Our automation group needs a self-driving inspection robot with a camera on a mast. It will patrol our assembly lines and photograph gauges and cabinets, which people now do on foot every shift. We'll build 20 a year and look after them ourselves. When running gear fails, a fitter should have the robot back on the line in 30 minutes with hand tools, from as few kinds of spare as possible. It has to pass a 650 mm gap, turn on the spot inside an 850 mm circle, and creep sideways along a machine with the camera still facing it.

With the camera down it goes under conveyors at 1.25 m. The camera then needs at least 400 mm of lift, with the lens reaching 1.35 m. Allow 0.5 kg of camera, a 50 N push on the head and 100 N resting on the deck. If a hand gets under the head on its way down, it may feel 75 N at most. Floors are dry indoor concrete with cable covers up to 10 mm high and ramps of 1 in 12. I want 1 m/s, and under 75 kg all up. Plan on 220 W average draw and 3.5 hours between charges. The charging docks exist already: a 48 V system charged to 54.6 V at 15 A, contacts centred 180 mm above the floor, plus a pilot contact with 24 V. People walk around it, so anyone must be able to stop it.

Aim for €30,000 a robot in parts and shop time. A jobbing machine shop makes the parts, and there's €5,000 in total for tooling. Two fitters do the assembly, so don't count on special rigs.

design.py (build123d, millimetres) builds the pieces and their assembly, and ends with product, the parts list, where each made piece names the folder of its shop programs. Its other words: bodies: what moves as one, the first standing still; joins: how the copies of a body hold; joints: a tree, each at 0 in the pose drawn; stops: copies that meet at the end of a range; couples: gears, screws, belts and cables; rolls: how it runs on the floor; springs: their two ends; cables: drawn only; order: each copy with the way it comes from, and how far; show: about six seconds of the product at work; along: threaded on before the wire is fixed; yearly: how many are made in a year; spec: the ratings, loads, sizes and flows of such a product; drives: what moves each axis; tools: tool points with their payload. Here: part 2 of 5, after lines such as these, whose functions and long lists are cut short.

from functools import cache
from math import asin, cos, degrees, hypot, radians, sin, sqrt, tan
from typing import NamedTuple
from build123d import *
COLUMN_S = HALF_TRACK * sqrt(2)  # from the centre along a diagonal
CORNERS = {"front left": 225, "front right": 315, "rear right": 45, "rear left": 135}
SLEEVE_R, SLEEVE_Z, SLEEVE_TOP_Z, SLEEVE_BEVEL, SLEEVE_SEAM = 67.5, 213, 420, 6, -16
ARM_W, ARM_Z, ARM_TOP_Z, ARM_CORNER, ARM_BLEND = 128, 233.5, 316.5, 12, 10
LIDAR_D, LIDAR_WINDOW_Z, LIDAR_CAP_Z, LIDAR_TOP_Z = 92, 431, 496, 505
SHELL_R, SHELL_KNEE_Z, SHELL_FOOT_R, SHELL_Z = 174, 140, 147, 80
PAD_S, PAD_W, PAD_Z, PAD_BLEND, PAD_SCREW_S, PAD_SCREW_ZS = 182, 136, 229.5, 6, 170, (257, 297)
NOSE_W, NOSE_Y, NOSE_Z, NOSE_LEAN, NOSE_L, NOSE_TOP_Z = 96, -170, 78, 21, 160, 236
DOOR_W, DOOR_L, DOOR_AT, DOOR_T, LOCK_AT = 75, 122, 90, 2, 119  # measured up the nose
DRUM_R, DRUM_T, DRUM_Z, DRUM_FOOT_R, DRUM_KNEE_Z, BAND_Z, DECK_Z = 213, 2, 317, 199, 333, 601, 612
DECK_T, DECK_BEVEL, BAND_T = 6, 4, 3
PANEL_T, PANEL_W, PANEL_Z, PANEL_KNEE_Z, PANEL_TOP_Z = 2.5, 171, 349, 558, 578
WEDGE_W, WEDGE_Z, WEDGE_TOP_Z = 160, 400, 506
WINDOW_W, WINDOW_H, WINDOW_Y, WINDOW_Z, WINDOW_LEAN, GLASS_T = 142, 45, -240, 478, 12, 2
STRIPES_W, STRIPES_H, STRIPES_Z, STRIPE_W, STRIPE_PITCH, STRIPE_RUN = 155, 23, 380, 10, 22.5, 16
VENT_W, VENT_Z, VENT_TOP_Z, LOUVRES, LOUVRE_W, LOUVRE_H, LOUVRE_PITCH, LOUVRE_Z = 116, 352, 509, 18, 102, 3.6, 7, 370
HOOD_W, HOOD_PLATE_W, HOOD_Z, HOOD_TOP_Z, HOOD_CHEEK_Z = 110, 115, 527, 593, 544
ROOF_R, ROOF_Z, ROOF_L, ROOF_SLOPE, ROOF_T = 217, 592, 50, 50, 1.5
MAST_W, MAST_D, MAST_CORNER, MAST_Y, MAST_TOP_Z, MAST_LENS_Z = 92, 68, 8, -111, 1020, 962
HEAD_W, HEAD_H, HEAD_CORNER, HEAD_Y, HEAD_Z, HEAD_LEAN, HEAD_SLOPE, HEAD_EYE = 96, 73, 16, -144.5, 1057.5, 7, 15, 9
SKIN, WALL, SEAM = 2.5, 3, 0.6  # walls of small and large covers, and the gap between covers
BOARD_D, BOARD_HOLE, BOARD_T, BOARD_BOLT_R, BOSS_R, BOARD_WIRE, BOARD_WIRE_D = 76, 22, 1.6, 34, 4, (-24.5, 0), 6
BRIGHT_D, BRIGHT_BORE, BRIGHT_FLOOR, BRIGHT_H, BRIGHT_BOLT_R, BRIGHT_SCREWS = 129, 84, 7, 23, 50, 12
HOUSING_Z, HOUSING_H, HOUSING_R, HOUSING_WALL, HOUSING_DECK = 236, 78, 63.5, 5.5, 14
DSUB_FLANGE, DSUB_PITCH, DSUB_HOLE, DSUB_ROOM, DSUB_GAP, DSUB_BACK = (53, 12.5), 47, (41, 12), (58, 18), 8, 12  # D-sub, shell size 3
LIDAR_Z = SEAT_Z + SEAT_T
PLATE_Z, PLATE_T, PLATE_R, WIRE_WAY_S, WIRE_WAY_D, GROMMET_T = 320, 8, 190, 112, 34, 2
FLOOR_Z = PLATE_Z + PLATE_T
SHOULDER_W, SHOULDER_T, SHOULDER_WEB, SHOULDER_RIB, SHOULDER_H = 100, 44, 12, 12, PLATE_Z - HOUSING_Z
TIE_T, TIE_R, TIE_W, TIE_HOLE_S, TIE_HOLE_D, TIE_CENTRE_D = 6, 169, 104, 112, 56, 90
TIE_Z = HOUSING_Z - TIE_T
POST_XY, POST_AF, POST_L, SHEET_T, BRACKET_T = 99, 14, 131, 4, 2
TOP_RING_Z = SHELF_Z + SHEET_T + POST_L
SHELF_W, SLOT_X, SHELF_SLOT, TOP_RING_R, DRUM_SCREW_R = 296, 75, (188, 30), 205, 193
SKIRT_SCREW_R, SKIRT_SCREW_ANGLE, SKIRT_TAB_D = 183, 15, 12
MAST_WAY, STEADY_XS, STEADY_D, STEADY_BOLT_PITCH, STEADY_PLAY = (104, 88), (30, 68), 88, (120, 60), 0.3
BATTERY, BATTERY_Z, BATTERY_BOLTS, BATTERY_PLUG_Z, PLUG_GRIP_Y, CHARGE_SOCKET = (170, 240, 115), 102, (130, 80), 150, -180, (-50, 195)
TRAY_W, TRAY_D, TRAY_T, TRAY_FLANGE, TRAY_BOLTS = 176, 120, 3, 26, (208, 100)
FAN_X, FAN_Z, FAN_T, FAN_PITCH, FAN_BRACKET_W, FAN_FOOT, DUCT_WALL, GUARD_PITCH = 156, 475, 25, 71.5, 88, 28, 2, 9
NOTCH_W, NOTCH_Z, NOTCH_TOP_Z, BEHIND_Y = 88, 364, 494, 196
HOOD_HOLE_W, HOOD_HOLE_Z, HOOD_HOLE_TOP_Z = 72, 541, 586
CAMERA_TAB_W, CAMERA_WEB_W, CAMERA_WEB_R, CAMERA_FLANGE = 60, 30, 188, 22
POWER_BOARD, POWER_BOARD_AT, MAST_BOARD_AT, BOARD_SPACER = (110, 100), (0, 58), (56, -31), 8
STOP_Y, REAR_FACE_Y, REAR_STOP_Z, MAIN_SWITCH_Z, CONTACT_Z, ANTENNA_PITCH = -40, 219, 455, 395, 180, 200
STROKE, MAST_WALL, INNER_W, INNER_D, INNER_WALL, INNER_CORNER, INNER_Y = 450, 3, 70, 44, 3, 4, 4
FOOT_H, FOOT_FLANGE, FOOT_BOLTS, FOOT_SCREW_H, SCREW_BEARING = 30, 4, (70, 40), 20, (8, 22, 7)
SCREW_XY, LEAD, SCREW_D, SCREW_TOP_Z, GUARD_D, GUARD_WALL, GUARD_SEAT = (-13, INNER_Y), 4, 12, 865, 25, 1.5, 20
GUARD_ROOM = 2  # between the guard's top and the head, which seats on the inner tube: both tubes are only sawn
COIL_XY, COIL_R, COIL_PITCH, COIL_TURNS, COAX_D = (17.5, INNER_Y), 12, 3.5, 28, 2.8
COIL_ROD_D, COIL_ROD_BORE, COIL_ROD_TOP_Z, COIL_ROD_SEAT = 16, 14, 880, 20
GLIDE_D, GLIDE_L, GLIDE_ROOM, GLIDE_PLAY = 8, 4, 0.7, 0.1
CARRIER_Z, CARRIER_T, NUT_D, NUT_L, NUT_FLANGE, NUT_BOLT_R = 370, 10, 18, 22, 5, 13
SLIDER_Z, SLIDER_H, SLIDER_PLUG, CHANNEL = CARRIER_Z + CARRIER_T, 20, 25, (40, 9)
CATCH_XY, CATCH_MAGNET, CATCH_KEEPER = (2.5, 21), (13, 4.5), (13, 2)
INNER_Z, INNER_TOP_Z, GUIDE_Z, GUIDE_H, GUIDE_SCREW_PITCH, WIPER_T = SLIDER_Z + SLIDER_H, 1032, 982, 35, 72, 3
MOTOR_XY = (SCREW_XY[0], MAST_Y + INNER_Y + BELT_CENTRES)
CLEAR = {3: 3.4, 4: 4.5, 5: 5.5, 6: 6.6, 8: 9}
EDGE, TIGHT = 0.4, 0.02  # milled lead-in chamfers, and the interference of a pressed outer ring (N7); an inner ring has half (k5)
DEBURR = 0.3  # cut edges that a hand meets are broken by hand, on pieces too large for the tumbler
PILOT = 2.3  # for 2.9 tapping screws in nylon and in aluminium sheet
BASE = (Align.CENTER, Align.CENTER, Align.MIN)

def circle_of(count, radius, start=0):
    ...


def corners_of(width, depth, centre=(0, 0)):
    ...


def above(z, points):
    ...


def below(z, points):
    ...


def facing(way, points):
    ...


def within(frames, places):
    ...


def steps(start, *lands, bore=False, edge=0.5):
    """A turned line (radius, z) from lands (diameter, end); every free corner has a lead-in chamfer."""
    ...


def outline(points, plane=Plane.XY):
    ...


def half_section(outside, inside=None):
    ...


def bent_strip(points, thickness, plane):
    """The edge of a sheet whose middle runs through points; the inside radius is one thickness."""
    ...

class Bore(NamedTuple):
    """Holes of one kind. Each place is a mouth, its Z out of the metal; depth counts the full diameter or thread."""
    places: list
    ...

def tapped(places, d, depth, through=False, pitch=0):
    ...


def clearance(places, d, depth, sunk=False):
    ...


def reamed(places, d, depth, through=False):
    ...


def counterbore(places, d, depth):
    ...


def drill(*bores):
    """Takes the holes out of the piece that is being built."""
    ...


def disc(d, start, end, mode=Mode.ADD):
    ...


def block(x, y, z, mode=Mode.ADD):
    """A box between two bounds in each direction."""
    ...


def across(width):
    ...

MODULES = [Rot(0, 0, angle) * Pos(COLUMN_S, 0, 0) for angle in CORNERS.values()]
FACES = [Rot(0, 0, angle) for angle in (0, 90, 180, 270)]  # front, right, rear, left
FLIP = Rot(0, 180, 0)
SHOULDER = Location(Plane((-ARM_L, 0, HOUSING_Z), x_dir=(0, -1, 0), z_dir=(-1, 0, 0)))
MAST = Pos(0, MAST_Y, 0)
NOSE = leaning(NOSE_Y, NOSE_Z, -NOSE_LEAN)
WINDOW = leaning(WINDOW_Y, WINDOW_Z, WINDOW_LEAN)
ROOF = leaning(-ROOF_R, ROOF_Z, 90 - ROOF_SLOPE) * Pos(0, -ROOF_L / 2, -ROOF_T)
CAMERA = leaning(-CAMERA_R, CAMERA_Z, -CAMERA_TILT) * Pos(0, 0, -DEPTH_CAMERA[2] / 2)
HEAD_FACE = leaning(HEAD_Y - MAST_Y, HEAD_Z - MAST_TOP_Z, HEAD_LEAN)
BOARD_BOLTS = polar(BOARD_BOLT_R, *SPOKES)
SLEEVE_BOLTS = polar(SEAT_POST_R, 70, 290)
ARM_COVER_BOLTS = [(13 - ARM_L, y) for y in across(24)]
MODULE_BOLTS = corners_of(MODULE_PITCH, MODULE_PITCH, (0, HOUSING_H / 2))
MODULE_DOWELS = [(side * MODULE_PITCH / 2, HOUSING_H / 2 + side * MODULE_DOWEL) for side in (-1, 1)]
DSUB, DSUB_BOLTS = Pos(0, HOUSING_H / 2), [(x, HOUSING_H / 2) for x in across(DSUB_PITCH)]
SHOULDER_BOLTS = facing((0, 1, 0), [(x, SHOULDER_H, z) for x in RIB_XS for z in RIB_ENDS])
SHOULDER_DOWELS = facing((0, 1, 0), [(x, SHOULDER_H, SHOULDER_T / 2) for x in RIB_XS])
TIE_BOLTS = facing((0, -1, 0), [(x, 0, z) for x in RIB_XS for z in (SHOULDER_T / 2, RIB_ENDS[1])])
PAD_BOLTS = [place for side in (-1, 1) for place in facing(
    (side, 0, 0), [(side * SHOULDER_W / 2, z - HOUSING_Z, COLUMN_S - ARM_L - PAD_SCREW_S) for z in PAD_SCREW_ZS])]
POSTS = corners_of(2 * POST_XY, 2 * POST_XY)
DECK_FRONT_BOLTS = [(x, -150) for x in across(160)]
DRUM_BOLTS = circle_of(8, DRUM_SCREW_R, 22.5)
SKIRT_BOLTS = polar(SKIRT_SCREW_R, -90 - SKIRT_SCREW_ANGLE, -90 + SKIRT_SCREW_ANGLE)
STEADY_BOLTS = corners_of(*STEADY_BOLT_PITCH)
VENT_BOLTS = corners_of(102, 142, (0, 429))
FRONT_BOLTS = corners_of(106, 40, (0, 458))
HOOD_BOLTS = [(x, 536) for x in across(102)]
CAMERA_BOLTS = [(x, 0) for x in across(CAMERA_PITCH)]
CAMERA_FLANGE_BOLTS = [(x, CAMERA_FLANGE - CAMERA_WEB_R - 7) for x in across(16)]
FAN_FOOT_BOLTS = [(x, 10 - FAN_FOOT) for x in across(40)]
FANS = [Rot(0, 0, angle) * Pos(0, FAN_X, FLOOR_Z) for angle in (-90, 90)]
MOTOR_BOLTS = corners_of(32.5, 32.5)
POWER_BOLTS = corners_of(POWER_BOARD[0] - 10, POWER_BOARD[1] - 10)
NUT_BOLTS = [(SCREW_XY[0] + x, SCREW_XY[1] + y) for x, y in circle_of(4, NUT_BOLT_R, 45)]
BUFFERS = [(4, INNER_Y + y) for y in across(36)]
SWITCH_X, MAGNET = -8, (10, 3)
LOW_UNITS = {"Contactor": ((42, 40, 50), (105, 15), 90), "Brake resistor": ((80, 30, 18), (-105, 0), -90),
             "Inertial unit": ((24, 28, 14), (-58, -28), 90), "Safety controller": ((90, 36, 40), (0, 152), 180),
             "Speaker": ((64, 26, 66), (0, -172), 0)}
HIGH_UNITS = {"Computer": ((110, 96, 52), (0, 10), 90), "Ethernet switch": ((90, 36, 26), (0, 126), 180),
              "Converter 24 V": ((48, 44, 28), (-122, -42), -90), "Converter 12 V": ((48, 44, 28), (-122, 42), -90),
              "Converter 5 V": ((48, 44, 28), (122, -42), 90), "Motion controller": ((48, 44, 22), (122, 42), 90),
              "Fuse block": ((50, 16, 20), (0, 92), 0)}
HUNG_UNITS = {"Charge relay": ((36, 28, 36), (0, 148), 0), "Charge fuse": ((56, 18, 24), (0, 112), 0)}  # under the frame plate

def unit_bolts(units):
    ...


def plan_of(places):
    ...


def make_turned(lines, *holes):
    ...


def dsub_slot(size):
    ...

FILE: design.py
@cache
def column_skin():
    """Sleeve and arm as one hollow skin, in the module's frame."""
    root, middle = COLUMN_S - PAD_S - SEAM, (ARM_Z + ARM_TOP_Z) / 2
    with BuildPart() as skin:
        revolve(half_section([(SLEEVE_R - 1, SLEEVE_Z), (SLEEVE_R, SLEEVE_Z + 1), (SLEEVE_R, SLEEVE_TOP_Z - SLEEVE_BEVEL),
                              (SLEEVE_R - SLEEVE_BEVEL, SLEEVE_TOP_Z)]), Axis.Z)
        with BuildSketch(Plane.YZ):
            with Locations((0, middle)):
                RectangleRounded(ARM_W, ARM_TOP_Z - ARM_Z, ARM_CORNER)
        extrude(amount=-root)
        fillet([e for e in skin.edges() if ARM_Z - 1 < (e @ 0.5).Z < ARM_TOP_Z + 1 and (e @ 0.5).X < 0
                and abs(hypot((e @ 0.5).X, (e @ 0.5).Y) - SLEEVE_R) < 0.01 and abs(hypot((e @ 0.2).X, (e @ 0.2).Y) - SLEEVE_R) < 0.01], ARM_BLEND)
        revolve(half_section([(BRIGHT_D / 2 + 0.9, SLEEVE_Z), (BRIGHT_D / 2 + 0.9, HOUSING_Z + 1), (SLEEVE_R - SKIN, HOUSING_Z + 2),
                              (SLEEVE_R - SKIN, SLEEVE_TOP_Z - SLEEVE_BEVEL - 1),
                              (SLEEVE_R - SLEEVE_BEVEL - 1, SLEEVE_TOP_Z - SKIN), (LIDAR_D / 2 + SEAM, SLEEVE_TOP_Z - SKIN),
                              (LIDAR_D / 2 + SEAM, SLEEVE_TOP_Z)]), Axis.Z, mode=Mode.SUBTRACT)
        with BuildSketch(Plane.YZ):
            with Locations((0, middle + 0.15)):
                RectangleRounded(ARM_W - 2 * SKIN, HOUSING_H + 0.3, ARM_CORNER - SKIN)
        extrude(amount=-root, mode=Mode.SUBTRACT)
    return skin.part


def make_column_sleeve():
    with BuildPart() as sleeve:
        add(column_skin())
        split(bisect_by=Plane.YZ.offset(SLEEVE_SEAM + SEAM / 2), keep=Keep.TOP)
        with Locations(*above(LIDAR_Z, SLEEVE_BOLTS)):
            Cylinder(4.5, SLEEVE_TOP_Z - LIDAR_Z - 1, align=BASE)
        for angle in (-70, 0, 70):  # ribs that centre it on the housing, clear of the sliding ring
            with Locations(Rot(0, 0, angle)):
                block((HOUSING_R + 0.2, SLEEVE_R - 1), across(3), (HOUSING_Z + 4, HOUSING_Z + HOUSING_H - 4))
        drill(clearance(above(SLEEVE_TOP_Z, SLEEVE_BOLTS), 3, SLEEVE_TOP_Z - LIDAR_Z, True))
    return sleeve.part


def make_arm_cover():
    with BuildPart() as cover:
        add(column_skin())
        split(bisect_by=Plane.YZ.offset(SLEEVE_SEAM - SEAM / 2), keep=Keep.BOTTOM)
        drill(clearance(below(ARM_Z, ARM_COVER_BOLTS), 3, SKIN, True))
    return cover.part


# ---- Frame
SHOULDER_HOLES = [clearance(above(SHOULDER_WEB, MODULE_BOLTS), 8, SHOULDER_WEB), Bore(above(SHOULDER_WEB, MODULE_DOWELS), 6.05, SHOULDER_WEB, True, reamed=True),
                  tapped(below(0, DSUB_BOLTS), 3, 7)]
SHOULDER_EDGE_HOLES = [tapped(SHOULDER_BOLTS, 6, 14), reamed(SHOULDER_DOWELS, 6, 8), tapped(TIE_BOLTS, 6, 12), tapped(PAD_BOLTS, 4, 8)]


def make_shoulder_block():
    """The plug-in face for a module: four M8 on 60 x 60, and two dowels that lead the plug into its socket.
    It is bolted to its module on the bench and goes under the frame plate with it; for a swap in the field, a key reaches the bolts behind the lower panels."""
    with BuildPart() as shoulder:
        block(across(SHOULDER_W), (0, SHOULDER_H), (0, SHOULDER_T))
        block(across(SHOULDER_W - 2 * SHOULDER_RIB), (0, SHOULDER_H), (SHOULDER_WEB, SHOULDER_T), Mode.SUBTRACT)
        extrude(dsub_slot(DSUB_HOLE), SHOULDER_WEB, mode=Mode.SUBTRACT)
        drill(*SHOULDER_HOLES, *SHOULDER_EDGE_HOLES)
    return shoulder.part


def on_mast(points):
    return [(x, y + MAST_Y) for x, y in points]


def shifted(points, by):
    return [(x + by[0], y + by[1]) for x, y in points]


SHOULDERS = within(MODULES, [SHOULDER])
PLATE_SHOULDER_BOLTS = plan_of(within(SHOULDERS, SHOULDER_BOLTS))
PLATE_SPACERS = shifted(POWER_BOLTS, POWER_BOARD_AT) + shifted(BOARD_BOLTS, MAST_BOARD_AT)
PLATE_FAN_BOLTS = plan_of(within(FANS, above(0, FAN_FOOT_BOLTS)))
PLATE_SKIRT_BOLTS = plan_of(within(FACES, above(0, SKIRT_BOLTS)))
PLATE_HOLES = [tapped(above(PLATE_T, PLATE_SPACERS + PLATE_SKIRT_BOLTS), 3, PLATE_T, True),
               tapped(above(PLATE_T, unit_bolts(LOW_UNITS) + unit_bolts(HUNG_UNITS) + PLATE_FAN_BOLTS), 4, PLATE_T, True),
               reamed(above(PLATE_T, plan_of(within(SHOULDERS, SHOULDER_DOWELS))), 6.05, PLATE_T, True),
               clearance(above(PLATE_T, PLATE_SHOULDER_BOLTS + POSTS + on_mast(corners_of(*FOOT_BOLTS))), 6, PLATE_T),
               Bore(above(PLATE_T, shifted(MOTOR_BOLTS, MOTOR_XY)), 5.5, PLATE_T, True)]
WIRE_WAYS = circle_of(4, WIRE_WAY_S, 45)


def frame_plate_outline():
    with BuildSketch() as sketch:
        Circle(PLATE_R)
        with Locations(*WIRE_WAYS):
            Circle(WIRE_WAY_D / 2, mode=Mode.SUBTRACT)
        for place, d in ((SCREW_XY, 18), (COIL_XY, COIL_ROD_D)):
            with Locations(*on_mast([place])):
                Circle(d / 2, mode=Mode.SUBTRACT)
        add(MAST * foot_wire_way(), mode=Mode.SUBTRACT)
        with Locations(MOTOR_XY):  # the motor has play on its screws, to tension the belt
            Circle(16, mode=Mode.SUBTRACT)
        with Locations(POWER_BOARD_AT):
            RectangleRounded(POWER_BOARD[0] - 30, POWER_BOARD[1] - 24, 12, mode=Mode.SUBTRACT)
    return sketch.sketch


def make_frame_plate():
    with BuildPart() as plate:
        extrude(frame_plate_outline(), PLATE_T)
        drill(*PLATE_HOLES)
    return plate.part


TIE_HOLES = [clearance(above(TIE_T, plan_of(within(SHOULDERS, TIE_BOLTS))), 6, TIE_T), tapped(above(TIE_T, corners_of(*TRAY_BOLTS)), 6, TIE_T, True)]


def tie_plate_outline():
    with BuildSketch() as sketch:
        for angle in (45, 135):
            Rectangle(2 * TIE_R, TIE_W, rotation=angle)
        Circle(TIE_R, mode=Mode.INTERSECT)
        fillet([v for v in sketch.vertices() if hypot(v.X, v.Y) < TIE_W], 20)
        Circle(TIE_CENTRE_D / 2, mode=Mode.SUBTRACT)
        with PolarLocations(TIE_HOLE_S, 4, 45):
            Circle(TIE_HOLE_D / 2, mode=Mode.SUBTRACT)
    return sketch.sketch


def make_tie_plate():
    """Closes the frame under the shoulders: a blow on a wheel pulls at this plate and pushes at the frame plate, and bends neither."""
    with BuildPart() as plate:
        extrude(tie_plate_outline(), TIE_T)
        drill(*TIE_HOLES)
    return plate.part


POST_HOLES = [tapped(below(0, [(0, 0)]) + above(POST_L, [(0, 0)]), 6, 16)]


def make_post():
    with BuildPart() as post:
        with BuildSketch():
            RegularPolygon(POST_AF / 2, 6, major_radius=False)
        extrude(amount=POST_L)
        drill(*POST_HOLES)
    return post.part


SHELF_HOLES = [tapped(above(SHEET_T, unit_bolts(HIGH_UNITS)), 4, SHEET_T, True)]
SHELF_SLOTS = [(x, 0) for x in across(2 * SLOT_X)]


def shelf_outline():
    with BuildSketch() as sketch:
        RectangleRounded(SHELF_W, SHELF_W, 70)
        with Locations((0, MAST_Y - 20)):
            RectangleRounded(MAST_W + 8, MAST_D + 48, 10, mode=Mode.SUBTRACT)
        with Locations(*SHELF_SLOTS):
            SlotOverall(*SHELF_SLOT, rotation=90, mode=Mode.SUBTRACT)
        with Locations(*POSTS):
            Circle(CLEAR[6] / 2, mode=Mode.SUBTRACT)
    return sketch.sketch


def make_shelf():
    with BuildPart() as shelf:
        extrude(shelf_outline(), SHEET_T)
        drill(*SHELF_HOLES)
    return shelf.part


RING_CAMERA_BOLTS = plan_of(within(FACES, above(0, CAMERA_FLANGE_BOLTS)))
TOP_RING_HOLES = [tapped(above(SHEET_T, DRUM_BOLTS + RING_CAMERA_BOLTS + on_mast(STEADY_BOLTS)), 4, SHEET_T, True),
                  tapped(above(SHEET_T, DECK_FRONT_BOLTS), 6, SHEET_T, True)]


def top_ring_outline():
    """Ties the posts and carries drum and depth cameras; it lifts off with them over the mast's head."""
    with BuildSketch() as sketch:
        Circle(TOP_RING_R)
        with Locations((0, 12)):
            RectangleRounded(300, 136, 40, mode=Mode.SUBTRACT)
        with Locations((0, 122)):
            RectangleRounded(150, 56, 20, mode=Mode.SUBTRACT)
        with Locations((0, MAST_Y)):
            RectangleRounded(*MAST_WAY, MAST_CORNER, mode=Mode.SUBTRACT)
        with Locations(*POSTS):
            Circle(CLEAR[6] / 2, mode=Mode.SUBTRACT)
        with Locations(*within(FACES, above(0, [(x, -180) for x, _ in CAMERA_BOLTS]))):  # for the driver
            SlotOverall(24, 12, rotation=90, mode=Mode.SUBTRACT)
    return sketch.sketch


def make_top_ring():
    with BuildPart() as ring:
        extrude(top_ring_outline(), SHEET_T)
        drill(*TOP_RING_HOLES)
    return ring.part


def mast_steady_outline():
    with BuildSketch() as sketch:
        with Locations((sum(STEADY_XS) / 2, 0)):
            RectangleRounded(STEADY_XS[1] - STEADY_XS[0], STEADY_D, 4)
        add(mast_section(-STEADY_PLAY), mode=Mode.SUBTRACT)
        with Locations(*STEADY_BOLTS[1:3]):
            Circle(CLEAR[4] / 2, mode=Mode.SUBTRACT)
    return sketch.sketch


def make_mast_steady():
    """One of two jaws that hold the mast in the top ring; its origin is in the middle of the mast."""
    with BuildPart() as steady:
        extrude(mast_steady_outline(), SHEET_T)
    return steady.part


TRAY_H = TIE_Z - BATTERY_Z
TRAY_HALF = [((TRAY_W + TRAY_T) / 2, -TRAY_T / 2), ((TRAY_W + TRAY_T) / 2, TRAY_H - TRAY_T / 2), (TRAY_W / 2 + TRAY_FLANGE, TRAY_H - TRAY_T / 2)]
TRAY_PATH = [(-x, z) for x, z in TRAY_HALF[::-1]] + TRAY_HALF
TRAY_HOLES = [clearance(above(0, corners_of(*BATTERY_BOLTS)), 5, TRAY_T), clearance(above(TRAY_H, corners_of(*TRAY_BOLTS)), 6, TRAY_T)]


def make_battery_tray():
    with BuildPart() as tray:
        extrude(bent_strip(TRAY_PATH, TRAY_T, Plane.XZ), TRAY_D / 2, both=True)
        drill(*TRAY_HOLES)
    return tray.part


FAN_H = FAN_Z - FLOOR_Z
FAN_PATH = [(-FAN_FOOT, BRACKET_T / 2), (BRACKET_T / 2, BRACKET_T / 2), (BRACKET_T / 2, FAN_H + FAN_BRACKET_W / 2)]
FAN_SEAT = Location(Plane((0, BRACKET_T, FAN_H), x_dir=(-1, 0, 0), z_dir=(0, 1, 0)))
FAN_BOLTS, FAN_HOLE = corners_of(FAN_PITCH, FAN_PITCH), 76
FAN_BRACKET_HOLES = [clearance(above(BRACKET_T, FAN_FOOT_BOLTS), 4, BRACKET_T), clearance(within([FAN_SEAT], above(0, FAN_BOLTS)), 4, BRACKET_T),
                     Bore([FAN_SEAT], FAN_HOLE, BRACKET_T, True)]


def make_fan_bracket():
    with BuildPart() as bracket:
        extrude(bent_strip(FAN_PATH, BRACKET_T, Plane.YZ), FAN_BRACKET_W / 2, both=True)
        drill(*FAN_BRACKET_HOLES)
    return bracket.part


DUCT_Y = BRACKET_T + FAN_T
DUCT_SEAT = FAN_SEAT * Pos(0, 0, FAN_T + DUCT_WALL)


def make_fan_duct():
    """Joins the fan to the whole of the filter mat, so that it draws outside air only; its bars guard the blades."""
    low, high = NOTCH_Z - FLOOR_Z, FAN_H + FAN_BRACKET_W / 2
    with BuildPart() as duct:
        block(across(NOTCH_W), (DUCT_Y, DRUM_R), (low, high))
        with Locations((0, -FAN_X, 0)):
            Cylinder(DRUM_R - WALL - 1, high, align=BASE, mode=Mode.INTERSECT)
        block(across(NOTCH_W - 2 * DUCT_WALL), (DUCT_Y + DUCT_WALL, DRUM_R), (low + DUCT_WALL, high - DUCT_WALL), Mode.SUBTRACT)
        with BuildSketch(Plane(DUCT_SEAT)):
            Circle(FAN_HOLE / 2)
            with GridLocations(GUARD_PITCH, 1, 8, 1):
                Rectangle(1.6, FAN_HOLE, mode=Mode.SUBTRACT)
        extrude(amount=-DUCT_WALL, mode=Mode.SUBTRACT)
        drill(clearance(within([DUCT_SEAT], above(0, FAN_BOLTS)), 4, DUCT_WALL))
    return duct.part


CAMERA_TAB = (9, -13)  # the ends of the tab, up the camera's back
TAB_PATH = [(p.Y, p.Z - TOP_RING_Z) for p in ((CAMERA * Pos(0, y, -BRACKET_T / 2)).position for y in CAMERA_TAB)]
CAMERA_PATH = TAB_PATH + [(-CAMERA_WEB_R, TAB_PATH[1][1]), (-CAMERA_WEB_R, -BRACKET_T / 2), (CAMERA_FLANGE - CAMERA_WEB_R, -BRACKET_T / 2)]
CAMERA_NECK_R, USB_PLUG, USB_SOCKET = 203, (16, 9), (9, 3.4, 7)  # USB-C: the way for its moulding, and its socket
CAMERA_BACK = Pos(0, 0, -TOP_RING_Z) * CAMERA
CAMERA_BRACKET_HOLES = [clearance(above(0, CAMERA_FLANGE_BOLTS), 4, BRACKET_T), clearance(within([CAMERA_BACK], above(0, CAMERA_BOLTS)), 3, BRACKET_T)]


def make_camera_bracket():
    """Hangs under the top ring; its origin is on the body's axis."""
    with BuildPart() as bracket:
        extrude(bent_strip(CAMERA_PATH, BRACKET_T, Plane.YZ), CAMERA_TAB_W / 2, both=True)
        for side in (-1, 1):
            block((side * CAMERA_WEB_W / 2, side * CAMERA_TAB_W), (-CAMERA_NECK_R, 0), (-100, 0), Mode.SUBTRACT)
        with BuildSketch(Plane(CAMERA_BACK)):
            SlotOverall(*USB_PLUG)
        extrude(amount=-BRACKET_T, mode=Mode.SUBTRACT)
        drill(*CAMERA_BRACKET_HOLES)
    return bracket.part


def make_power_board():
    with BuildPart() as board:
        with BuildSketch():
            Rectangle(*POWER_BOARD)
            with Locations(*POWER_BOLTS):
                Circle(1.6, mode=Mode.SUBTRACT)
        extrude(amount=BOARD_T)
    return board.part


# ---- Covers of the body; each is drawn in the robot's frame, on the front face
def front(y):
    """The sketch plane at that distance before the centre: X across, Y up."""
    return Plane.XZ.offset(y)


def on_front(y, points):
    return within([Location(front(y))], above(0, points))


def behind_front(y, points):
    return within([Location(front(y))], below(0, points))


def drum_y(x, radius=DRUM_R):
    return sqrt(radius ** 2 - x ** 2)


def on_drum(radius, points):
    """Radial places on the front face, from points (x, z)."""
    return [Rot(0, 0, degrees(asin(x / DRUM_R))) * on_front(radius, [(0, z)])[0] for x, z in points]


LED_R, BAND_ARC, BAND_STEP, ON_DRUM_R, DRUM_INNER_R, PANEL_R = 202, 359.8, DRUM_R - BAND_T - 0.3, DRUM_R + 0.1, DRUM_R - DRUM_T, DRUM_R + PANEL_T
LEDGE_R, LEDGE_Z, FLANGE_R, DRUM_ARC = DRUM_SCREW_R - 6, TOP_RING_Z + SHEET_T, PLATE_R - 5, 179.95
SPIGOT_R, SPIGOT_H, SPIGOT_T, SKIRT_PLAY, SKIRT_ARC = DRUM_INNER_R - 0.1, 13, 2, 0.4, 89.9
DRUM_WINDOWS = [(NOTCH_W, NOTCH_Z, NOTCH_TOP_Z), (HOOD_HOLE_W, HOOD_HOLE_Z, HOOD_HOLE_TOP_Z)]


def on_half(points):
    """The places of half the drum: the front face, and the nearer half of each side."""
    return [place for place in within(FACES, on_drum(DRUM_R, points)) if place.position.Y < 0]


DRUM_HOLES = [Bore(on_half(VENT_BOLTS + HOOD_BOLTS), PILOT, WALL, True), clearance(on_drum(DRUM_R, FRONT_BOLTS), 3, WALL)]


def make_drum_panel():
    """Half of the drum's skin, bonded to the rims, and filled and painted with them.
    A hairline is left between the halves at each side, mostly under vent and hood"""
    with BuildPart() as panel:
        with BuildSketch(Plane.XZ.rotated((0, 0, -90 - DRUM_ARC / 2))):
            with Locations((DRUM_R, DRUM_KNEE_Z)):
                Rectangle(DRUM_T, BAND_Z - DRUM_KNEE_Z, align=(Align.MAX, Align.MIN))
        revolve(axis=Axis.Z, revolution_arc=DRUM_ARC)
        chamfer(panel.faces().sort_by(SortBy.AREA)[-1].edges(), DEBURR)
        for width, low, high in DRUM_WINDOWS:
            with Locations(*FACES):
                block(across(width), (-BEHIND_Y, -DRUM_R - 1), (low, high), Mode.SUBTRACT)
        drill(*DRUM_HOLES)
    return panel.part


def front_quarter(arc):
    """The upright plane from which a section is swept round the front face."""
    return Plane.XZ.rotated((0, 0, -90 - arc / 2))


def make_drum_foot():
    """A quarter of the drum's bevelled foot, screwed under the frame plate; the skin slides over its spigot. The seams lie behind the columns"""
    outer, knee, top, ledge = DRUM_INNER_R - SKIRT_PLAY, DRUM_KNEE_Z - SKIRT_PLAY, DRUM_KNEE_Z + SPIGOT_H, PLATE_Z
    inner = outer - SPIGOT_T
    with BuildPart() as foot:
        revolve(outline([(FLANGE_R, DRUM_Z), (DRUM_FOOT_R, DRUM_Z), (DRUM_R, knee), (outer, knee), (outer, top - 4), (outer - 1, top), (inner, top),
                         (inner, knee), (DRUM_FOOT_R - 1.5, ledge), (FLANGE_R, ledge)], front_quarter(SKIRT_ARC)), Axis.Z, SKIRT_ARC)
        with Locations(*above(DRUM_Z, SKIRT_BOLTS)):
            Cylinder(SKIRT_TAB_D / 2, ledge - DRUM_Z, align=BASE)
        drill(clearance(below(DRUM_Z, SKIRT_BOLTS), 3, ledge - DRUM_Z, True))
    return foot.part

def make_drum_rim():
    """A quarter of the drum's top: it hangs the skin on the top ring, bridges its halves, and carries LED strip and light band"""
    inner, low, top = SPIGOT_R - SPIGOT_T, BAND_Z - SPIGOT_H, DECK_Z - 0.5
    with BuildPart() as rim:
        revolve(outline([(inner, low), (SPIGOT_R, low), (SPIGOT_R, BAND_Z), (BAND_STEP, BAND_Z), (BAND_STEP, BAND_Z + 1), (LED_R, BAND_Z + 1), (LED_R, top),
                         (LED_R - SPIGOT_T, top), (LED_R - SPIGOT_T, BAND_Z), (LEDGE_R, BAND_Z), (LEDGE_R, LEDGE_Z), (inner, LEDGE_Z)], front_quarter(90)), Axis.Z, 90)
        block(across(8), (-BEHIND_Y, -DRUM_R), (BAND_Z + 2, DECK_Z), Mode.SUBTRACT)  # the way for the LED strip's lead
        drill(clearance(above(BAND_Z, DRUM_BOLTS[5:7]), 4, BAND_Z - LEDGE_Z))
    return rim.part


def make_light_band():
    with BuildPart() as band:
        with BuildSketch(Plane.YZ):
            with Locations((DRUM_R, 0)):
                Rectangle(BAND_T, DECK_Z - BAND_Z, align=(Align.MAX, Align.MIN))
        revolve(axis=Axis.Z, revolution_arc=BAND_ARC)  # the joint is at the rear
    return band.part


PANEL_HOLE, DECK_SLOPE = 22.3, 30  # IEC 60947-5-1, for 22 mm buttons
# The four screws' seats are the tops of the posts: with M6 eyebolts in them, the robot is lifted
DECK_HOLES = [clearance(above(DECK_T, POSTS), 6, DECK_T, True), Bore(above(DECK_T, [(0, STOP_Y)]), PANEL_HOLE, DECK_T, True)]
DECK_FRONT_HOLES = [clearance(above(DECK_T, DECK_FRONT_BOLTS), 6, DECK_T, True)]


def deck_outline(side):
    """The deck parts at the mast, so that it comes off with the head in place; side 1 is the rear part"""
    with BuildSketch() as sketch:
        Circle(DRUM_R)
        with Locations((0, MAST_Y + side * (DRUM_R + SEAM / 4))):
            Rectangle(3 * DRUM_R, 2 * DRUM_R, mode=Mode.INTERSECT)
        with Locations((0, MAST_Y)):
            RectangleRounded(MAST_W + 2 * SEAM, MAST_D + 2 * SEAM, MAST_CORNER + SEAM, mode=Mode.SUBTRACT)
    return sketch.sketch


def make_deck_part(side, holes):
    with BuildPart() as deck:
        revolve(half_section([(DRUM_R, 0), (DRUM_R, DECK_T - DECK_BEVEL), (DRUM_R - DECK_BEVEL / tan(radians(DECK_SLOPE)), DECK_T)]), Axis.Z)
        extrude(deck_outline(side), DECK_T, mode=Mode.INTERSECT)
        drill(*holes)
    return deck.part


def make_deck_lid():
    return make_deck_part(1, DECK_HOLES)


def make_deck_front():
    return make_deck_part(-1, DECK_FRONT_HOLES)


def wedge_section(z, half, y, foot, back):
    """A level cut through the window's wedge: flat in front at y, or bowed like the drum where y is None."""
    bow = PANEL_R - 0.4
    with BuildSketch(Plane.XY.offset(z)) as sketch:
        with BuildLine():
            edge = drum_y(half, bow) if y is None else y
            if y is None:
                ThreePointArc((-half, -edge), (0, -bow), (half, -edge))
            else:
                Line((-half, -edge), (half, -edge))
            Polyline((half, -edge), (foot, -back), (-foot, -back), (-half, -edge))
        make_face()
    return sketch.sketch


LENS_HOLE, MESH_T = 14.3, 0.6


def make_front_panel():
    outer, half, foot = PANEL_R, PANEL_W / 2, WEDGE_W / 2
    low, high = ((WINDOW * Pos(0, y, 0)).position for y in across(WINDOW_H))
    root = drum_y(foot + 1, DRUM_R - 2)
    with BuildPart() as panel:
        with BuildSketch(front(150)) as face:
            add(outline([(-half, PANEL_Z), (half, PANEL_Z), (half, PANEL_KNEE_Z), (half - 23, PANEL_TOP_Z), (23 - half, PANEL_TOP_Z), (-half, PANEL_KNEE_Z)]))
            fillet(face.vertices(), 4)
            with Locations((0, HOOD_Z - SEAM)):
                Rectangle(HOOD_PLATE_W + 2 * SEAM, 100, align=(Align.CENTER, Align.MIN), mode=Mode.SUBTRACT)
        extrude(amount=100)
        disc(2 * outer, DRUM_Z, BAND_Z, Mode.INTERSECT)
        loft([wedge_section(WEDGE_Z, foot, None, foot + 1, root), wedge_section(low.Z, WINDOW_W / 2, -low.Y, foot + 1, root),
              wedge_section(high.Z, WINDOW_W / 2, -high.Y, foot + 1, root), wedge_section(WEDGE_TOP_Z, foot, None, foot + 1, root)], ruled=True)
        with BuildSketch(Plane.YZ):  # the room behind the window
            with BuildLine():
                corners = [(WINDOW * Pos(0, y, -WALL)).position for y in (1 - WINDOW_H / 2, WINDOW_H / 2 - WALL)]
                Polyline((-BEHIND_Y, WEDGE_Z + 8), (-DRUM_R, WEDGE_Z + 8), *[(p.Y, p.Z) for p in corners], (-BEHIND_Y, corners[1].Z), close=True)
            make_face()
        extrude(amount=NOTCH_W / 2 + 2, both=True, mode=Mode.SUBTRACT)
        disc(2 * ON_DRUM_R, DRUM_Z, BAND_Z, Mode.SUBTRACT)
        with BuildSketch(front(150)):  # the speaker's slots
            with Locations(*[(k * STRIPE_PITCH, STRIPES_Z) for k in (-3.5, -2.5, -1.5, -0.5, 0.5, 1.5, 2.5, 3.5)]):
                add(outline([(x + y * STRIPE_RUN / STRIPES_H, y) for x, y in corners_of(STRIPE_W, STRIPES_H)]))
            with Locations((0, STRIPES_Z)):
                Rectangle(STRIPES_W, STRIPES_H, mode=Mode.INTERSECT)
        extrude(amount=100, mode=Mode.SUBTRACT)
        add(drum_patch(STRIPES_W + 5, STRIPES_H + 6, STRIPES_Z, DRUM_R - 1, DRUM_R + MESH_T), mode=Mode.SUBTRACT)
        add(drum_patch(56, 26, PANEL_Z, outer - 1, outer + 1), mode=Mode.SUBTRACT)  # the finger notch
        drill(counterbore([place * FLIP for place in on_drum(DRUM_R, FRONT_BOLTS)], PILOT, 11.5), Bore([WINDOW], LENS_HOLE, WALL, True))
    return panel.part


def drum_patch(width, height, z, inner, outer, corner=2):
    """A piece of a drum's wall on the front face."""
    with BuildPart() as patch:
        with BuildSketch(front(150)):
            with Locations((0, z)):
                RectangleRounded(width, height, corner)
        extrude(amount=100)
        disc(2 * outer, DRUM_Z, BAND_Z, Mode.INTERSECT)
        disc(2 * inner, DRUM_Z, BAND_Z, Mode.SUBTRACT)
    return patch.part


def window_outline():
    with BuildSketch() as sketch:
        RectangleRounded(WINDOW_W, WINDOW_H, 2.5)
        Circle(9.75, mode=Mode.SUBTRACT)
    return sketch.sketch


def make_front_window():
    with BuildPart() as window:
        extrude(window_outline(), GLASS_T)
    return window.part


def side_panel():
    with BuildPart() as panel:
        add(drum_patch(VENT_W, VENT_TOP_Z - VENT_Z, (VENT_Z + VENT_TOP_Z) / 2, ON_DRUM_R, PANEL_R, 4))
        drill(clearance(on_drum(PANEL_R, VENT_BOLTS), 3, WALL))
    return panel.part


GRILLE_H, GRILLE_Z, SLAT_R = (LOUVRES - 1) * LOUVRE_PITCH + LOUVRE_H, LOUVRE_Z + (LOUVRES - 1) * LOUVRE_PITCH / 2, ON_DRUM_R + 0.2


def make_vent_panel():
    with BuildPart() as panel:
        add(side_panel())
        add(drum_patch(LOUVRE_W, GRILLE_H, GRILLE_Z, DRUM_R, PANEL_R + 1, 1), mode=Mode.SUBTRACT)
        with Locations(*[(0, 0, k * LOUVRE_PITCH) for k in range(LOUVRES - 1)]):
            add(drum_patch(LOUVRE_W + 4, LOUVRE_PITCH - LOUVRE_H, LOUVRE_Z + LOUVRE_PITCH / 2, SLAT_R, PANEL_R - 0.3, 0.5))
    return panel.part


def make_rear_panel():
    """Carries a stop button and the main switch"""
    with BuildPart() as panel:
        add(side_panel())
        with BuildSketch(front(REAR_FACE_Y)):
            with Locations((0, (REAR_STOP_Z + MAIN_SWITCH_Z) / 2)):
                RectangleRounded(60, 116, 10)
        extrude(amount=-REAR_FACE_Y + drum_y(30))
        disc(2 * ON_DRUM_R, DRUM_Z, BAND_Z, Mode.SUBTRACT)
        block(across(50), (-BEHIND_Y, WALL - REAR_FACE_Y), (MAIN_SWITCH_Z - 22, REAR_STOP_Z + 22), Mode.SUBTRACT)
        drill(Bore(on_front(REAR_FACE_Y, [(0, REAR_STOP_Z), (0, MAIN_SWITCH_Z)]), PANEL_HOLE, WALL, True))
    return panel.part


def make_hood():
    def cheek(sunk):
        eave, ridge = ((ROOF * Pos(0, y, -sunk)).position for y in across(ROOF_L))
        lip = (ROOF * Pos(0, -ROOF_L / 2, -2)).position
        brim = [(eave.Y - 3, eave.Z - 3.6), (eave.Y, HOOD_Z)] if sunk else [(eave.Y, eave.Z), (lip.Y, lip.Z)]
        return outline([(-BEHIND_Y, ridge.Z), (ridge.Y, ridge.Z), *brim, (-BEHIND_Y, HOOD_Z if sunk else HOOD_CHEEK_Z)], Plane.YZ)

    edge = [place.position for place in (CAMERA * Pos(0, -16, -0.8), CAMERA * Pos(0, 18, -0.8), ROOF * Pos(0, ROOF_L / 2 - 1, -0.8))]
    web = outline([(-BEHIND_Y, edge[0].Z), *[(p.Y, p.Z) for p in edge], (-BEHIND_Y, edge[-1].Z)], Plane.YZ)
    with BuildPart() as hood:
        extrude(cheek(0), HOOD_W / 2, both=True)
        extrude(cheek(1.6), HOOD_W / 2 - WALL, both=True, mode=Mode.SUBTRACT)
        for side in (-1, 1):  # webs behind the camera keep fingers out of the drum
            extrude(Pos(side * (HOOD_HOLE_W + SKIN) / 2, 0, 0) * web, SKIN / 2, both=True)
        add(drum_patch(HOOD_PLATE_W, HOOD_TOP_Z - HOOD_Z, (HOOD_Z + HOOD_TOP_Z) / 2, DRUM_R - 1, PANEL_R))
        disc(2 * ON_DRUM_R, DRUM_Z, BAND_Z, Mode.SUBTRACT)
        block(across(HOOD_HOLE_W), (-BEHIND_Y, -DRUM_R - WALL), (HOOD_HOLE_Z, HOOD_HOLE_TOP_Z), Mode.SUBTRACT)
        drill(clearance(on_drum(PANEL_R, HOOD_BOLTS), 3, WALL))
    return hood.part


def roof_outline():
    with BuildSketch() as sketch:
        RectangleRounded(HOOD_W, ROOF_L, 3)
    return sketch.sketch


def make_hood_roof():
    with BuildPart() as roof:
        extrude(roof_outline(), ROOF_T)
    return roof.part


SHELL_TOP_Z = DRUM_Z - 0.3
NOSE_WALL, CONTACT_Y = DOOR_T + WALL, SHELL_R + 3
CONTACT_BOLTS = [(x, CONTACT_Z) for x in across(60)]


PAD_SPACER = (PAD_W - SHOULDER_W) / 2 - WALL
DOOR_WAY, DOOR_WAY_AT, TONGUE_W, TONGUE_L = (DOOR_W - 8, 76), 72, 40, 3.5


@cache
def shell_body(sunk):
    """The dark body with its two front shoulders; sunk by a wall, it is the room inside, open toward the arms."""
    with BuildPart() as body:
        revolve(half_section([(SHELL_FOOT_R - sunk * 0.65, SHELL_Z + sunk), (SHELL_R - sunk, SHELL_KNEE_Z + sunk * 0.2), (SHELL_R - sunk, SHELL_TOP_Z)]), Axis.Z)
        if not sunk:
            fillet(body.edges().group_by(Axis.Z)[0], 6)
        for angle in list(CORNERS.values())[:2]:
            with BuildSketch(Plane.YZ.rotated((0, 0, angle))) as pad:
                with Locations((0, PAD_Z + sunk)):
                    Rectangle(PAD_W - 2 * sunk, SHELL_TOP_Z - PAD_Z - sunk, align=(Align.CENTER, Align.MIN))
                fillet(pad.vertices().group_by(Axis.Y)[0], ARM_CORNER + 4 - sunk)
            extrude(amount=PAD_S + sunk)
        if not sunk:
            fillet([e for e in body.edges() if PAD_Z - 1 < (e @ 0.5).Z < SHELL_TOP_Z - 1 and (e @ 0.5).Y < -1
                    and all(abs(hypot((e @ share).X, (e @ share).Y) - SHELL_R) < 0.01 for share in (0.2, 0.5, 0.8))], PAD_BLEND)
    return body.part


def finish_shell():
    """Cuts the panel that is being built down to a quarter, 250 wide, which pulls off outward between the forks; the seams lie under the arms"""
    add(shell_body(WALL), mode=Mode.SUBTRACT)
    extrude(outline([(x, y - SEAM / 2) for x, y in ((0, 0), (-COLUMN_S, -COLUMN_S), (COLUMN_S, -COLUMN_S))]), DRUM_Z, mode=Mode.INTERSECT)
    cheeks = [place * Pos(0, 0, PAD_SPACER + WALL) for place in within(SHOULDERS, PAD_BOLTS)]
    drill(clearance([place for place in cheeks if place.position.Y < -abs(place.position.X)], 4, WALL))


def nose_side(sunk):
    foot, brow = ((NOSE * Pos(0, y, -sunk)).position for y in (sunk, NOSE_L))
    root, top = 15 + sunk - SHELL_FOOT_R, NOSE_TOP_Z - WALL * bool(sunk)
    return outline([(root, foot.Z), (foot.Y, foot.Z), (brow.Y, brow.Z), (brow.Y + (top - brow.Z) / 2, top), (root, top)], Plane.YZ)


def door_outline(margin=0):
    with BuildSketch() as sketch:
        with Locations((0, DOOR_AT)):
            RectangleRounded(DOOR_W + 2 * margin, DOOR_L + 2 * margin, 4 + margin)
    return sketch.sketch


def make_front_shell():
    with BuildPart() as nose:
        extrude(nose_side(0), NOSE_W / 2, both=True)
        fillet([e for e in nose.edges() if abs((e @ 0.5).X) > NOSE_W / 2 - 1 and (e @ 0.5).Y < NOSE_Y - 20], 2.5)
    with BuildPart() as shell:
        add(shell_body(0))
        add(nose.part)
        finish_shell()
        extrude(nose_side(NOSE_WALL), NOSE_W / 2 - WALL, both=True, mode=Mode.SUBTRACT)
        extrude(NOSE * door_outline(SEAM), -DOOR_T, mode=Mode.SUBTRACT)
        with BuildSketch(Plane(NOSE)):  # the way to the battery's plug
            with Locations((0, DOOR_WAY_AT)):
                RectangleRounded(*DOOR_WAY, 5)
        extrude(amount=-NOSE_WALL - 1, mode=Mode.SUBTRACT)
        with Locations(NOSE * Pos(0, LOCK_AT, -12)):
            Cylinder(6, 12 - NOSE_WALL + 1, align=BASE)
        drill(Bore([NOSE * Pos(0, LOCK_AT, -DOOR_T)], 6, 10, True))
    return shell.part


def make_side_shell():
    with BuildPart() as shell:
        add(shell_body(0))
        finish_shell()
    return shell.part


def make_rear_shell():
    """Drawn in front like its mates, and turned round; it has a flat for the charging contacts"""
    with BuildPart() as shell:
        add(shell_body(0))
        with BuildSketch(front(CONTACT_Y)):
            with Locations((0, CONTACT_Z)):
                RectangleRounded(90, 40, 6)
        extrude(amount=-12)
        finish_shell()
        with Locations(*on_front(CONTACT_Y - 12, CONTACT_BOLTS)):
            Cylinder(6, 10, align=BASE)
        drill(clearance(on_front(CONTACT_Y, CONTACT_BOLTS), 4, 12), Bore(on_front(CONTACT_Y, [(0, CONTACT_Z)]), 14, 12, True))
    return shell.part


def make_service_door():
    sill, behind = DOOR_WAY_AT - DOOR_WAY[1] / 2 + 0.3, -WALL - 0.3
    with BuildPart() as door:
        extrude(door_outline(), DOOR_T)
        block(across(TONGUE_W), (sill, sill + DOOR_T), (behind - DOOR_T, 0))  # the tongue hooks behind the sill
        block(across(TONGUE_W), (sill - TONGUE_L, sill), (behind - DOOR_T, behind))
        for x in across(TONGUE_W - DOOR_T):  # ribs
            block((x - DOOR_T / 2, x + DOOR_T / 2), (sill, sill + DOOR_WAY[1] - 3 * TONGUE_L), (behind - DOOR_T, 0))
        drill(clearance(above(DOOR_T, [(0, LOCK_AT)]), 5, DOOR_T))
    return door.part


# ---- Mast
def mast_section(sunk=0):
    with BuildSketch() as sketch:
        RectangleRounded(MAST_W - 2 * sunk, MAST_D - 2 * sunk, MAST_CORNER - sunk)
    return sketch.sketch


def inner_section(sunk=0):
    with BuildSketch() as sketch:
        with Locations((0, INNER_Y)):
            RectangleRounded(INNER_W - 2 * sunk, INNER_D - 2 * sunk, INNER_CORNER - sunk)
    return sketch.sketch


def foot_bolts(x, z):
    return [place for side in (-1, 1) for place in facing((side, 0, 0), [(side * x, y, z) for y in across(18)])]


def rear_bolts(y, z, pitch=44):
    return facing((0, 1, 0), [(x, y, z) for x in across(pitch)])


def heat_bolts(y, z):
    return facing((0, 1, 0), [(x, y, z) for x in across(16)])


def slider_bolts(y, z):
    return facing((0, -1, 0), [(x, y, z) for x in (-27, 1.5)])


def glides(width, depth, pitch, z, middle=0):
    """Six places round a section, each facing outward: two in front, two behind and one at each side."""
    return [place for side in (-1, 1) for place in (facing((0, side, 0), [(x, middle + side * depth / 2, z) for x in across(pitch)])
                                                    + facing((side, 0, 0), [(side * width / 2, middle, z)]))]


# The tubes stay as extruded. Slider and guide stand clear of them and run on glide screws, set to each tube;
# the three plugs are milled to suit the measured lot
OUTER_Z, OUTER_L, INNER_L = FLOOR_Z + FOOT_FLANGE, MAST_TOP_Z - FLOOR_Z - FOOT_FLANGE, INNER_TOP_Z - INNER_Z
INNER_FRONT, INNER_REAR, PLUG_FIT, WIPE = INNER_Y - INNER_D / 2, INNER_Y + INNER_D / 2, 0.15, 0.1
MAST_LENS = Location(front(MAST_D / 2)) * Pos(0, MAST_LENS_Z - OUTER_Z)
GUIDE_SCREW_Z, HEAD_SCREW_Z = GUIDE_Z + GUIDE_H / 2, INNER_TOP_Z - 5.5
OUTER_HOLES = [clearance(foot_bolts(MAST_W / 2, FOOT_SCREW_H - FOOT_FLANGE), 4, MAST_WALL, True), Bore([MAST_LENS], LENS_HOLE, MAST_WALL, True),
               tapped(rear_bolts(MAST_D / 2, GUIDE_SCREW_Z - OUTER_Z, GUIDE_SCREW_PITCH), 3, MAST_WALL, True)]
INNER_HOLES = [clearance(slider_bolts(INNER_FRONT, SLIDER_PLUG / 2), 4, INNER_WALL), tapped(rear_bolts(INNER_REAR, HEAD_SCREW_Z - INNER_Z), 3, INNER_WALL, True),
               clearance(heat_bolts(INNER_REAR, HEAD_SCREW_Z - INNER_Z), 3, INNER_WALL, True)]


def make_outer_tube():
    with BuildPart() as tube:
        extrude(mast_section(), OUTER_L)
        extrude(mast_section(MAST_WALL), OUTER_L, mode=Mode.SUBTRACT)
        chamfer(tube.faces().filter_by(Plane.XY).edges(), DEBURR)
        drill(*OUTER_HOLES)
    return tube.part


def make_inner_tube():
    with BuildPart() as tube:
        extrude(inner_section(), INNER_L)
        extrude(inner_section(INNER_WALL), INNER_L, mode=Mode.SUBTRACT)
        drill(*INNER_HOLES)
    return tube.part


FOOT_LOW_HOLES = [tapped(below(0, corners_of(*FOOT_BOLTS)), 6, 14), Bore(below(0, [SCREW_XY]), 18, FOOT_H, True),
                  Bore(below(0, [COIL_XY]), COIL_ROD_BORE, FOOT_H - COIL_ROD_SEAT, True, sink=COIL_ROD_BORE + 1)]
FOOT_BEARING_SEAT = counterbore(below(0, [SCREW_XY]), SCREW_BEARING[1], 2 * SCREW_BEARING[2])
FOOT_TOP_HOLES = [tapped(above(FOOT_H, BUFFERS), 4, 10), counterbore(above(FOOT_H, [COIL_XY]), COIL_ROD_D + 0.1, COIL_ROD_SEAT)]
FOOT_SIDE_HOLES = [tapped(foot_bolts(MAST_W / 2 - MAST_WALL - PLUG_FIT, FOOT_SCREW_H), 4, 9)]


def foot_wire_way():
    with BuildSketch() as sketch:
        with Locations((6, -23)):
            SlotOverall(36, 10)
    return sketch.sketch


def make_mast_foot():
    with BuildPart() as foot:
        extrude(mast_section(), FOOT_FLANGE)
        extrude(mast_section(MAST_WALL + PLUG_FIT), FOOT_H)
        chamfer(foot.edges().group_by(Axis.Z)[-1], EDGE)
        extrude(foot_wire_way(), FOOT_H, mode=Mode.SUBTRACT)
        drill(FOOT_BEARING_SEAT, *FOOT_LOW_HOLES, *FOOT_TOP_HOLES, *FOOT_SIDE_HOLES)
    return foot.part


COIL_ROD_L, GUARD_Z = COIL_ROD_TOP_Z - FLOOR_Z - FOOT_H + COIL_ROD_SEAT, SLIDER_Z + SLIDER_H + SLIDER_PLUG - GUARD_SEAT
GUARD_L, GUARD_BORE = INNER_TOP_Z - GUARD_ROOM - GUARD_Z, GUARD_D - 2 * GUARD_WALL


def make_coil_rod():
    """A hollow rod that takes the head's cable, plug first, past screw and slider; the coil is tied to its top."""
    with BuildPart() as rod:
        disc(COIL_ROD_D, 0, COIL_ROD_L)
        disc(COIL_ROD_BORE, 0, COIL_ROD_L, Mode.SUBTRACT)
    return rod.part


def make_screw_guard():
    """Stands between slider and head, and shuts the lead screw and its steady bush off from the coil."""
    with BuildPart() as guard:
        disc(GUARD_D, 0, GUARD_L)
        disc(GUARD_BORE, 0, GUARD_L, Mode.SUBTRACT)
    return guard.part


CHANNEL_Y = MAST_WALL + CHANNEL[1] - MAST_D / 2
SLIDER_MAGNET = facing((0, -1, 0), [(SWITCH_X, CHANNEL_Y, SLIDER_H / 2)])
SLIDER_TOP, SLIDER_SUNK = SLIDER_H + SLIDER_PLUG, MAST_WALL + GLIDE_ROOM
SLIDER_LOW_HOLES = [Bore(below(0, [SCREW_XY]), NUT_D + 1, NUT_L - CARRIER_T + 1, flat=True, sink=NUT_D + 1 + 2 * EDGE),
                    Bore(below(0, [SCREW_XY]), SCREW_D + 2, SLIDER_TOP - GUARD_SEAT, True),
                    Bore(below(0, [COIL_XY]), COIL_ROD_D + 1, SLIDER_TOP, True, sink=COIL_ROD_D + 2.5),
                    counterbore(below(0, [CATCH_XY]), CATCH_MAGNET[0] + 0.5, CATCH_MAGNET[1]), tapped(below(0, [CATCH_XY]), 3, CATCH_MAGNET[1] + 9)]
CARRIER_HOLES = [Bore(above(CARRIER_T, [SCREW_XY]), NUT_D + 0.1, CARRIER_T, True), Bore(above(CARRIER_T, [COIL_XY]), COIL_ROD_D + 1, CARRIER_T, True),
                 counterbore(above(CARRIER_T, [CATCH_XY]), CATCH_KEEPER[0] + 0.5, CATCH_KEEPER[1]), tapped(above(CARRIER_T, [*NUT_BOLTS, CATCH_XY]), 3, CARRIER_T, True)]
SLIDER_GUARD_SEAT = counterbore(above(SLIDER_TOP, [SCREW_XY]), GUARD_D - 0.08, GUARD_SEAT)
SLIDER_GLIDES = tapped(glides(MAST_W - 2 * SLIDER_SUNK, MAST_D - 2 * SLIDER_SUNK, 64, SLIDER_H / 2), GLIDE_D, GLIDE_L + 1)
SLIDER_SIDE_HOLES = [tapped(slider_bolts(INNER_FRONT + INNER_WALL + PLUG_FIT, SLIDER_H + SLIDER_PLUG / 2), 4, 10.5),
                     counterbore(SLIDER_MAGNET, MAGNET[0] + 0.5, MAGNET[1]), tapped(SLIDER_MAGNET, 3, MAGNET[1] + 8)]


def slider_outline():
    """The channel in front passes the limit switches and the mast camera's cable."""
    with BuildSketch() as sketch:
        add(mast_section(SLIDER_SUNK))
        with Locations((0, CHANNEL_Y)):
            RectangleRounded(CHANNEL[0], 20, 5.5, align=(Align.CENTER, Align.MAX), mode=Mode.SUBTRACT)
    return sketch.sketch


def make_nut_carrier():
    """The lead nut lifts the slider, but pulls it down only by a magnet of 30 N. A finger under the head meets that
    and the mast's 19 N of weight; then the carrier goes on alone, and the head can be lifted by hand, brake on or off."""
    with BuildPart() as carrier:
        extrude(slider_outline(), CARRIER_T)
        drill(*CARRIER_HOLES)
    return carrier.part


def make_mast_slider():
    with BuildPart() as slider:
        extrude(slider_outline(), SLIDER_H)
        extrude(inner_section(INNER_WALL + PLUG_FIT), SLIDER_TOP)
        chamfer(slider.edges().group_by(Axis.Z)[-1], EDGE)
        drill(SLIDER_GUARD_SEAT, SLIDER_GLIDES, *SLIDER_LOW_HOLES, *SLIDER_SIDE_HOLES)
    return slider.part


GUIDE_GLIDES = glides(INNER_W + 2 * GLIDE_ROOM, INNER_D + 2 * GLIDE_ROOM, 52, GUIDE_H - GLIDE_D, INNER_Y)
GUIDE_FRONT, GUIDE_REAR, GUIDE_SIDE = (gap - MAST_WALL - PLUG_FIT - GLIDE_ROOM
                                       for gap in (MAST_D / 2 + INNER_FRONT, MAST_D / 2 - INNER_REAR, (MAST_W - INNER_W) / 2))
GUIDE_WALLS = [GUIDE_FRONT, GUIDE_FRONT, GUIDE_SIDE, GUIDE_REAR, GUIDE_REAR, GUIDE_SIDE]
# The set screws that pin the guide end blind in its thick corners, and cannot reach the inner tube
GUIDE_HOLES = [Bore(rear_bolts(MAST_D / 2 - MAST_WALL - PLUG_FIT, GUIDE_H / 2, GUIDE_SCREW_PITCH), 3.1, 3),
               *(tapped([place * Pos(0, 0, wall)], GLIDE_D, wall, True) for place, wall in zip(GUIDE_GLIDES, GUIDE_WALLS))]


def make_mast_guide():
    with BuildPart() as guide:
        extrude(mast_section(MAST_WALL + PLUG_FIT), GUIDE_H)
        extrude(inner_section(-GLIDE_ROOM), GUIDE_H, mode=Mode.SUBTRACT)
        drill(*GUIDE_HOLES)
    return guide.part


def wiper_outline():
    with BuildSketch() as sketch:
        add(mast_section(MAST_WALL + 0.1))
        add(inner_section(WIPE), mode=Mode.SUBTRACT)
    return sketch.sketch


def make_mast_wiper():
    """Soft felt, which drags by a few newtons."""
    with BuildPart() as wiper:
        extrude(wiper_outline(), WIPER_T)
    return wiper.part


STEADY_BUSH = (steps(0, (GUARD_BORE - 0.5, 12), edge=1), steps(0, (8.05, 12), bore=True))


def make_steady_bush():
    """Turns with the lead screw and keeps its top in the middle of the guard."""
    return make_turned(STEADY_BUSH)


# The head's inside, measured out of its face
HEAD_CAMERA, HEAD_CAMERA_AT, HEAD_CAMERA_BOLTS, HEAD_LENS_D = (29, 29, 22), -56, [(x, 0) for x in across(20)], 24
HEAD_GAP, HEAD_RIM, HEAD_PLAY, HEAD_POCKET, HEAD_POCKET_Y, BEZEL_BOLT_X = 1, 8, 0.3, (84, 38), 4, 34
HEAD_CHIN_W = 80  # the bezel's recess is open downward over this width, so that its corners end blunt
HEAT_W, HEAT_T, HEAT_LOW, HEAT_TOP = 34, 3, -12, 15  # the plate's ends: under the outer tube's top, and over the camera's axis
HEAD_FLOOR_AT, HEAD_SCREW_AT = HEAD_CAMERA_AT - HEAT_T - HEAD_PLAY, HEAD_CAMERA_AT - HEAT_T
BEZEL_SCREW_AT, BEZEL_BOLTS = HEAD_FLOOR_AT - WALL, [(x, HEAD_POCKET_Y) for x in across(2 * BEZEL_BOLT_X)]
ANGLED_PLUG, ANGLED_PLUG_AT = (10, 12, 9), (HEAD_CAMERA[0] / 2 + 5, -2, 10)  # on the camera's side
HEAT_Y, HEAT_END = INNER_REAR - INNER_WALL - HEAT_T / 2, (HEAD_FACE * Pos(0, HEAT_TOP, HEAD_CAMERA_AT - HEAT_T / 2)).position
HEAT_PATH = [(HEAT_Y, HEAT_LOW), (HEAT_Y, HEAT_END.Z - (HEAT_END.Y - HEAT_Y) / tan(radians(HEAD_LEAN))), (HEAT_END.Y, HEAT_END.Z)]
HEAT_HOLES = [tapped(heat_bolts(HEAT_Y + HEAT_T / 2, HEAD_SCREW_Z - MAST_TOP_Z), 3, HEAT_T, True),
              clearance(within([HEAD_FACE], above(HEAD_CAMERA_AT, HEAD_CAMERA_BOLTS)), 3, HEAT_T)]


def make_heat_plate():
    """Carries the head's camera and leads its 3 W into the inner tube, with paste on both faces: about 7 K/W to the room."""
    with BuildPart() as plate:
        extrude(bent_strip(HEAT_PATH, HEAT_T, Plane.YZ), HEAT_W / 2, both=True)
        drill(*HEAT_HOLES)
    return plate.part


def head_pocket(sunk=0):
    with BuildSketch() as sketch:
        with Locations((0, HEAD_POCKET_Y)):
            RectangleRounded(*(size - 2 * sunk for size in HEAD_POCKET), 8 - sunk)
    return sketch.sketch


def head_outline(grown=0):
    with BuildSketch() as sketch:
        RectangleRounded(HEAD_W + 2 * grown, HEAD_H + 2 * grown, HEAD_CORNER + grown)
    return sketch.sketch


def make_mast_head():
    """Its origin is in the middle of the outer tube's top."""
    socket = INNER_TOP_Z - MAST_TOP_Z
    with BuildPart() as head:
        with BuildSketch(Plane(HEAD_FACE * Pos(0, HEAD_H / 2 - 0.2, 0) * Rot(HEAD_LEAN - HEAD_SLOPE, 0, 0))):  # the top falls to the rear
            RectangleRounded(MAST_W + 0.4, 2 * HEAD_H, HEAD_CORNER, align=(Align.CENTER, Align.MAX))
        extrude(amount=2 * MAST_D, both=True)
        extrude(Pos(0, 0, HEAD_GAP) * mast_section(), 2 * HEAD_H, mode=Mode.INTERSECT)
        split(bisect_by=Plane(HEAD_FACE), keep=Keep.BOTTOM)
        with BuildSketch(Plane(HEAD_FACE)):
            add(head_outline(HEAD_PLAY))
            Rectangle(HEAD_CHIN_W, HEAD_H, align=(Align.CENTER, Align.MAX))
        extrude(amount=-HEAD_RIM, mode=Mode.SUBTRACT)
        extrude(HEAD_FACE * head_pocket(), HEAD_FLOOR_AT, mode=Mode.SUBTRACT)
        block(across(HEAT_W + 2 * HEAD_PLAY), (HEAT_Y - HEAT_T, HEAT_END.Y + HEAT_T / 2 + HEAD_PLAY), (0, HEAT_END.Z + 1), Mode.SUBTRACT)
        extrude(inner_section(-0.25), socket, mode=Mode.SUBTRACT)
        with BuildSketch():  # the cable's way up to the camera's plug
            with Locations((COIL_XY[0] - 2, INNER_Y + 2)):
                RectangleRounded(30, 28, 8)
        extrude(amount=socket + 12, mode=Mode.SUBTRACT)
        with Locations(Pos(*SCREW_XY, 0)):  # a spigot steadies the top of the screw's guard
            add(make_turned([steps(socket - 10, (GUARD_BORE - 0.3, socket + 1), edge=1)]))
        drill(clearance(rear_bolts(MAST_D / 2, HEAD_SCREW_Z - MAST_TOP_Z), 3, 8, True),
              counterbore(within([HEAD_FACE], above(HEAD_SCREW_AT, HEAD_CAMERA_BOLTS)), 7, 15),
              clearance(within([HEAD_FACE], below(BEZEL_SCREW_AT, BEZEL_BOLTS)), 3, WALL),
              counterbore(within([HEAD_FACE], above(BEZEL_SCREW_AT, BEZEL_BOLTS)), 7, 15))
    return head.part
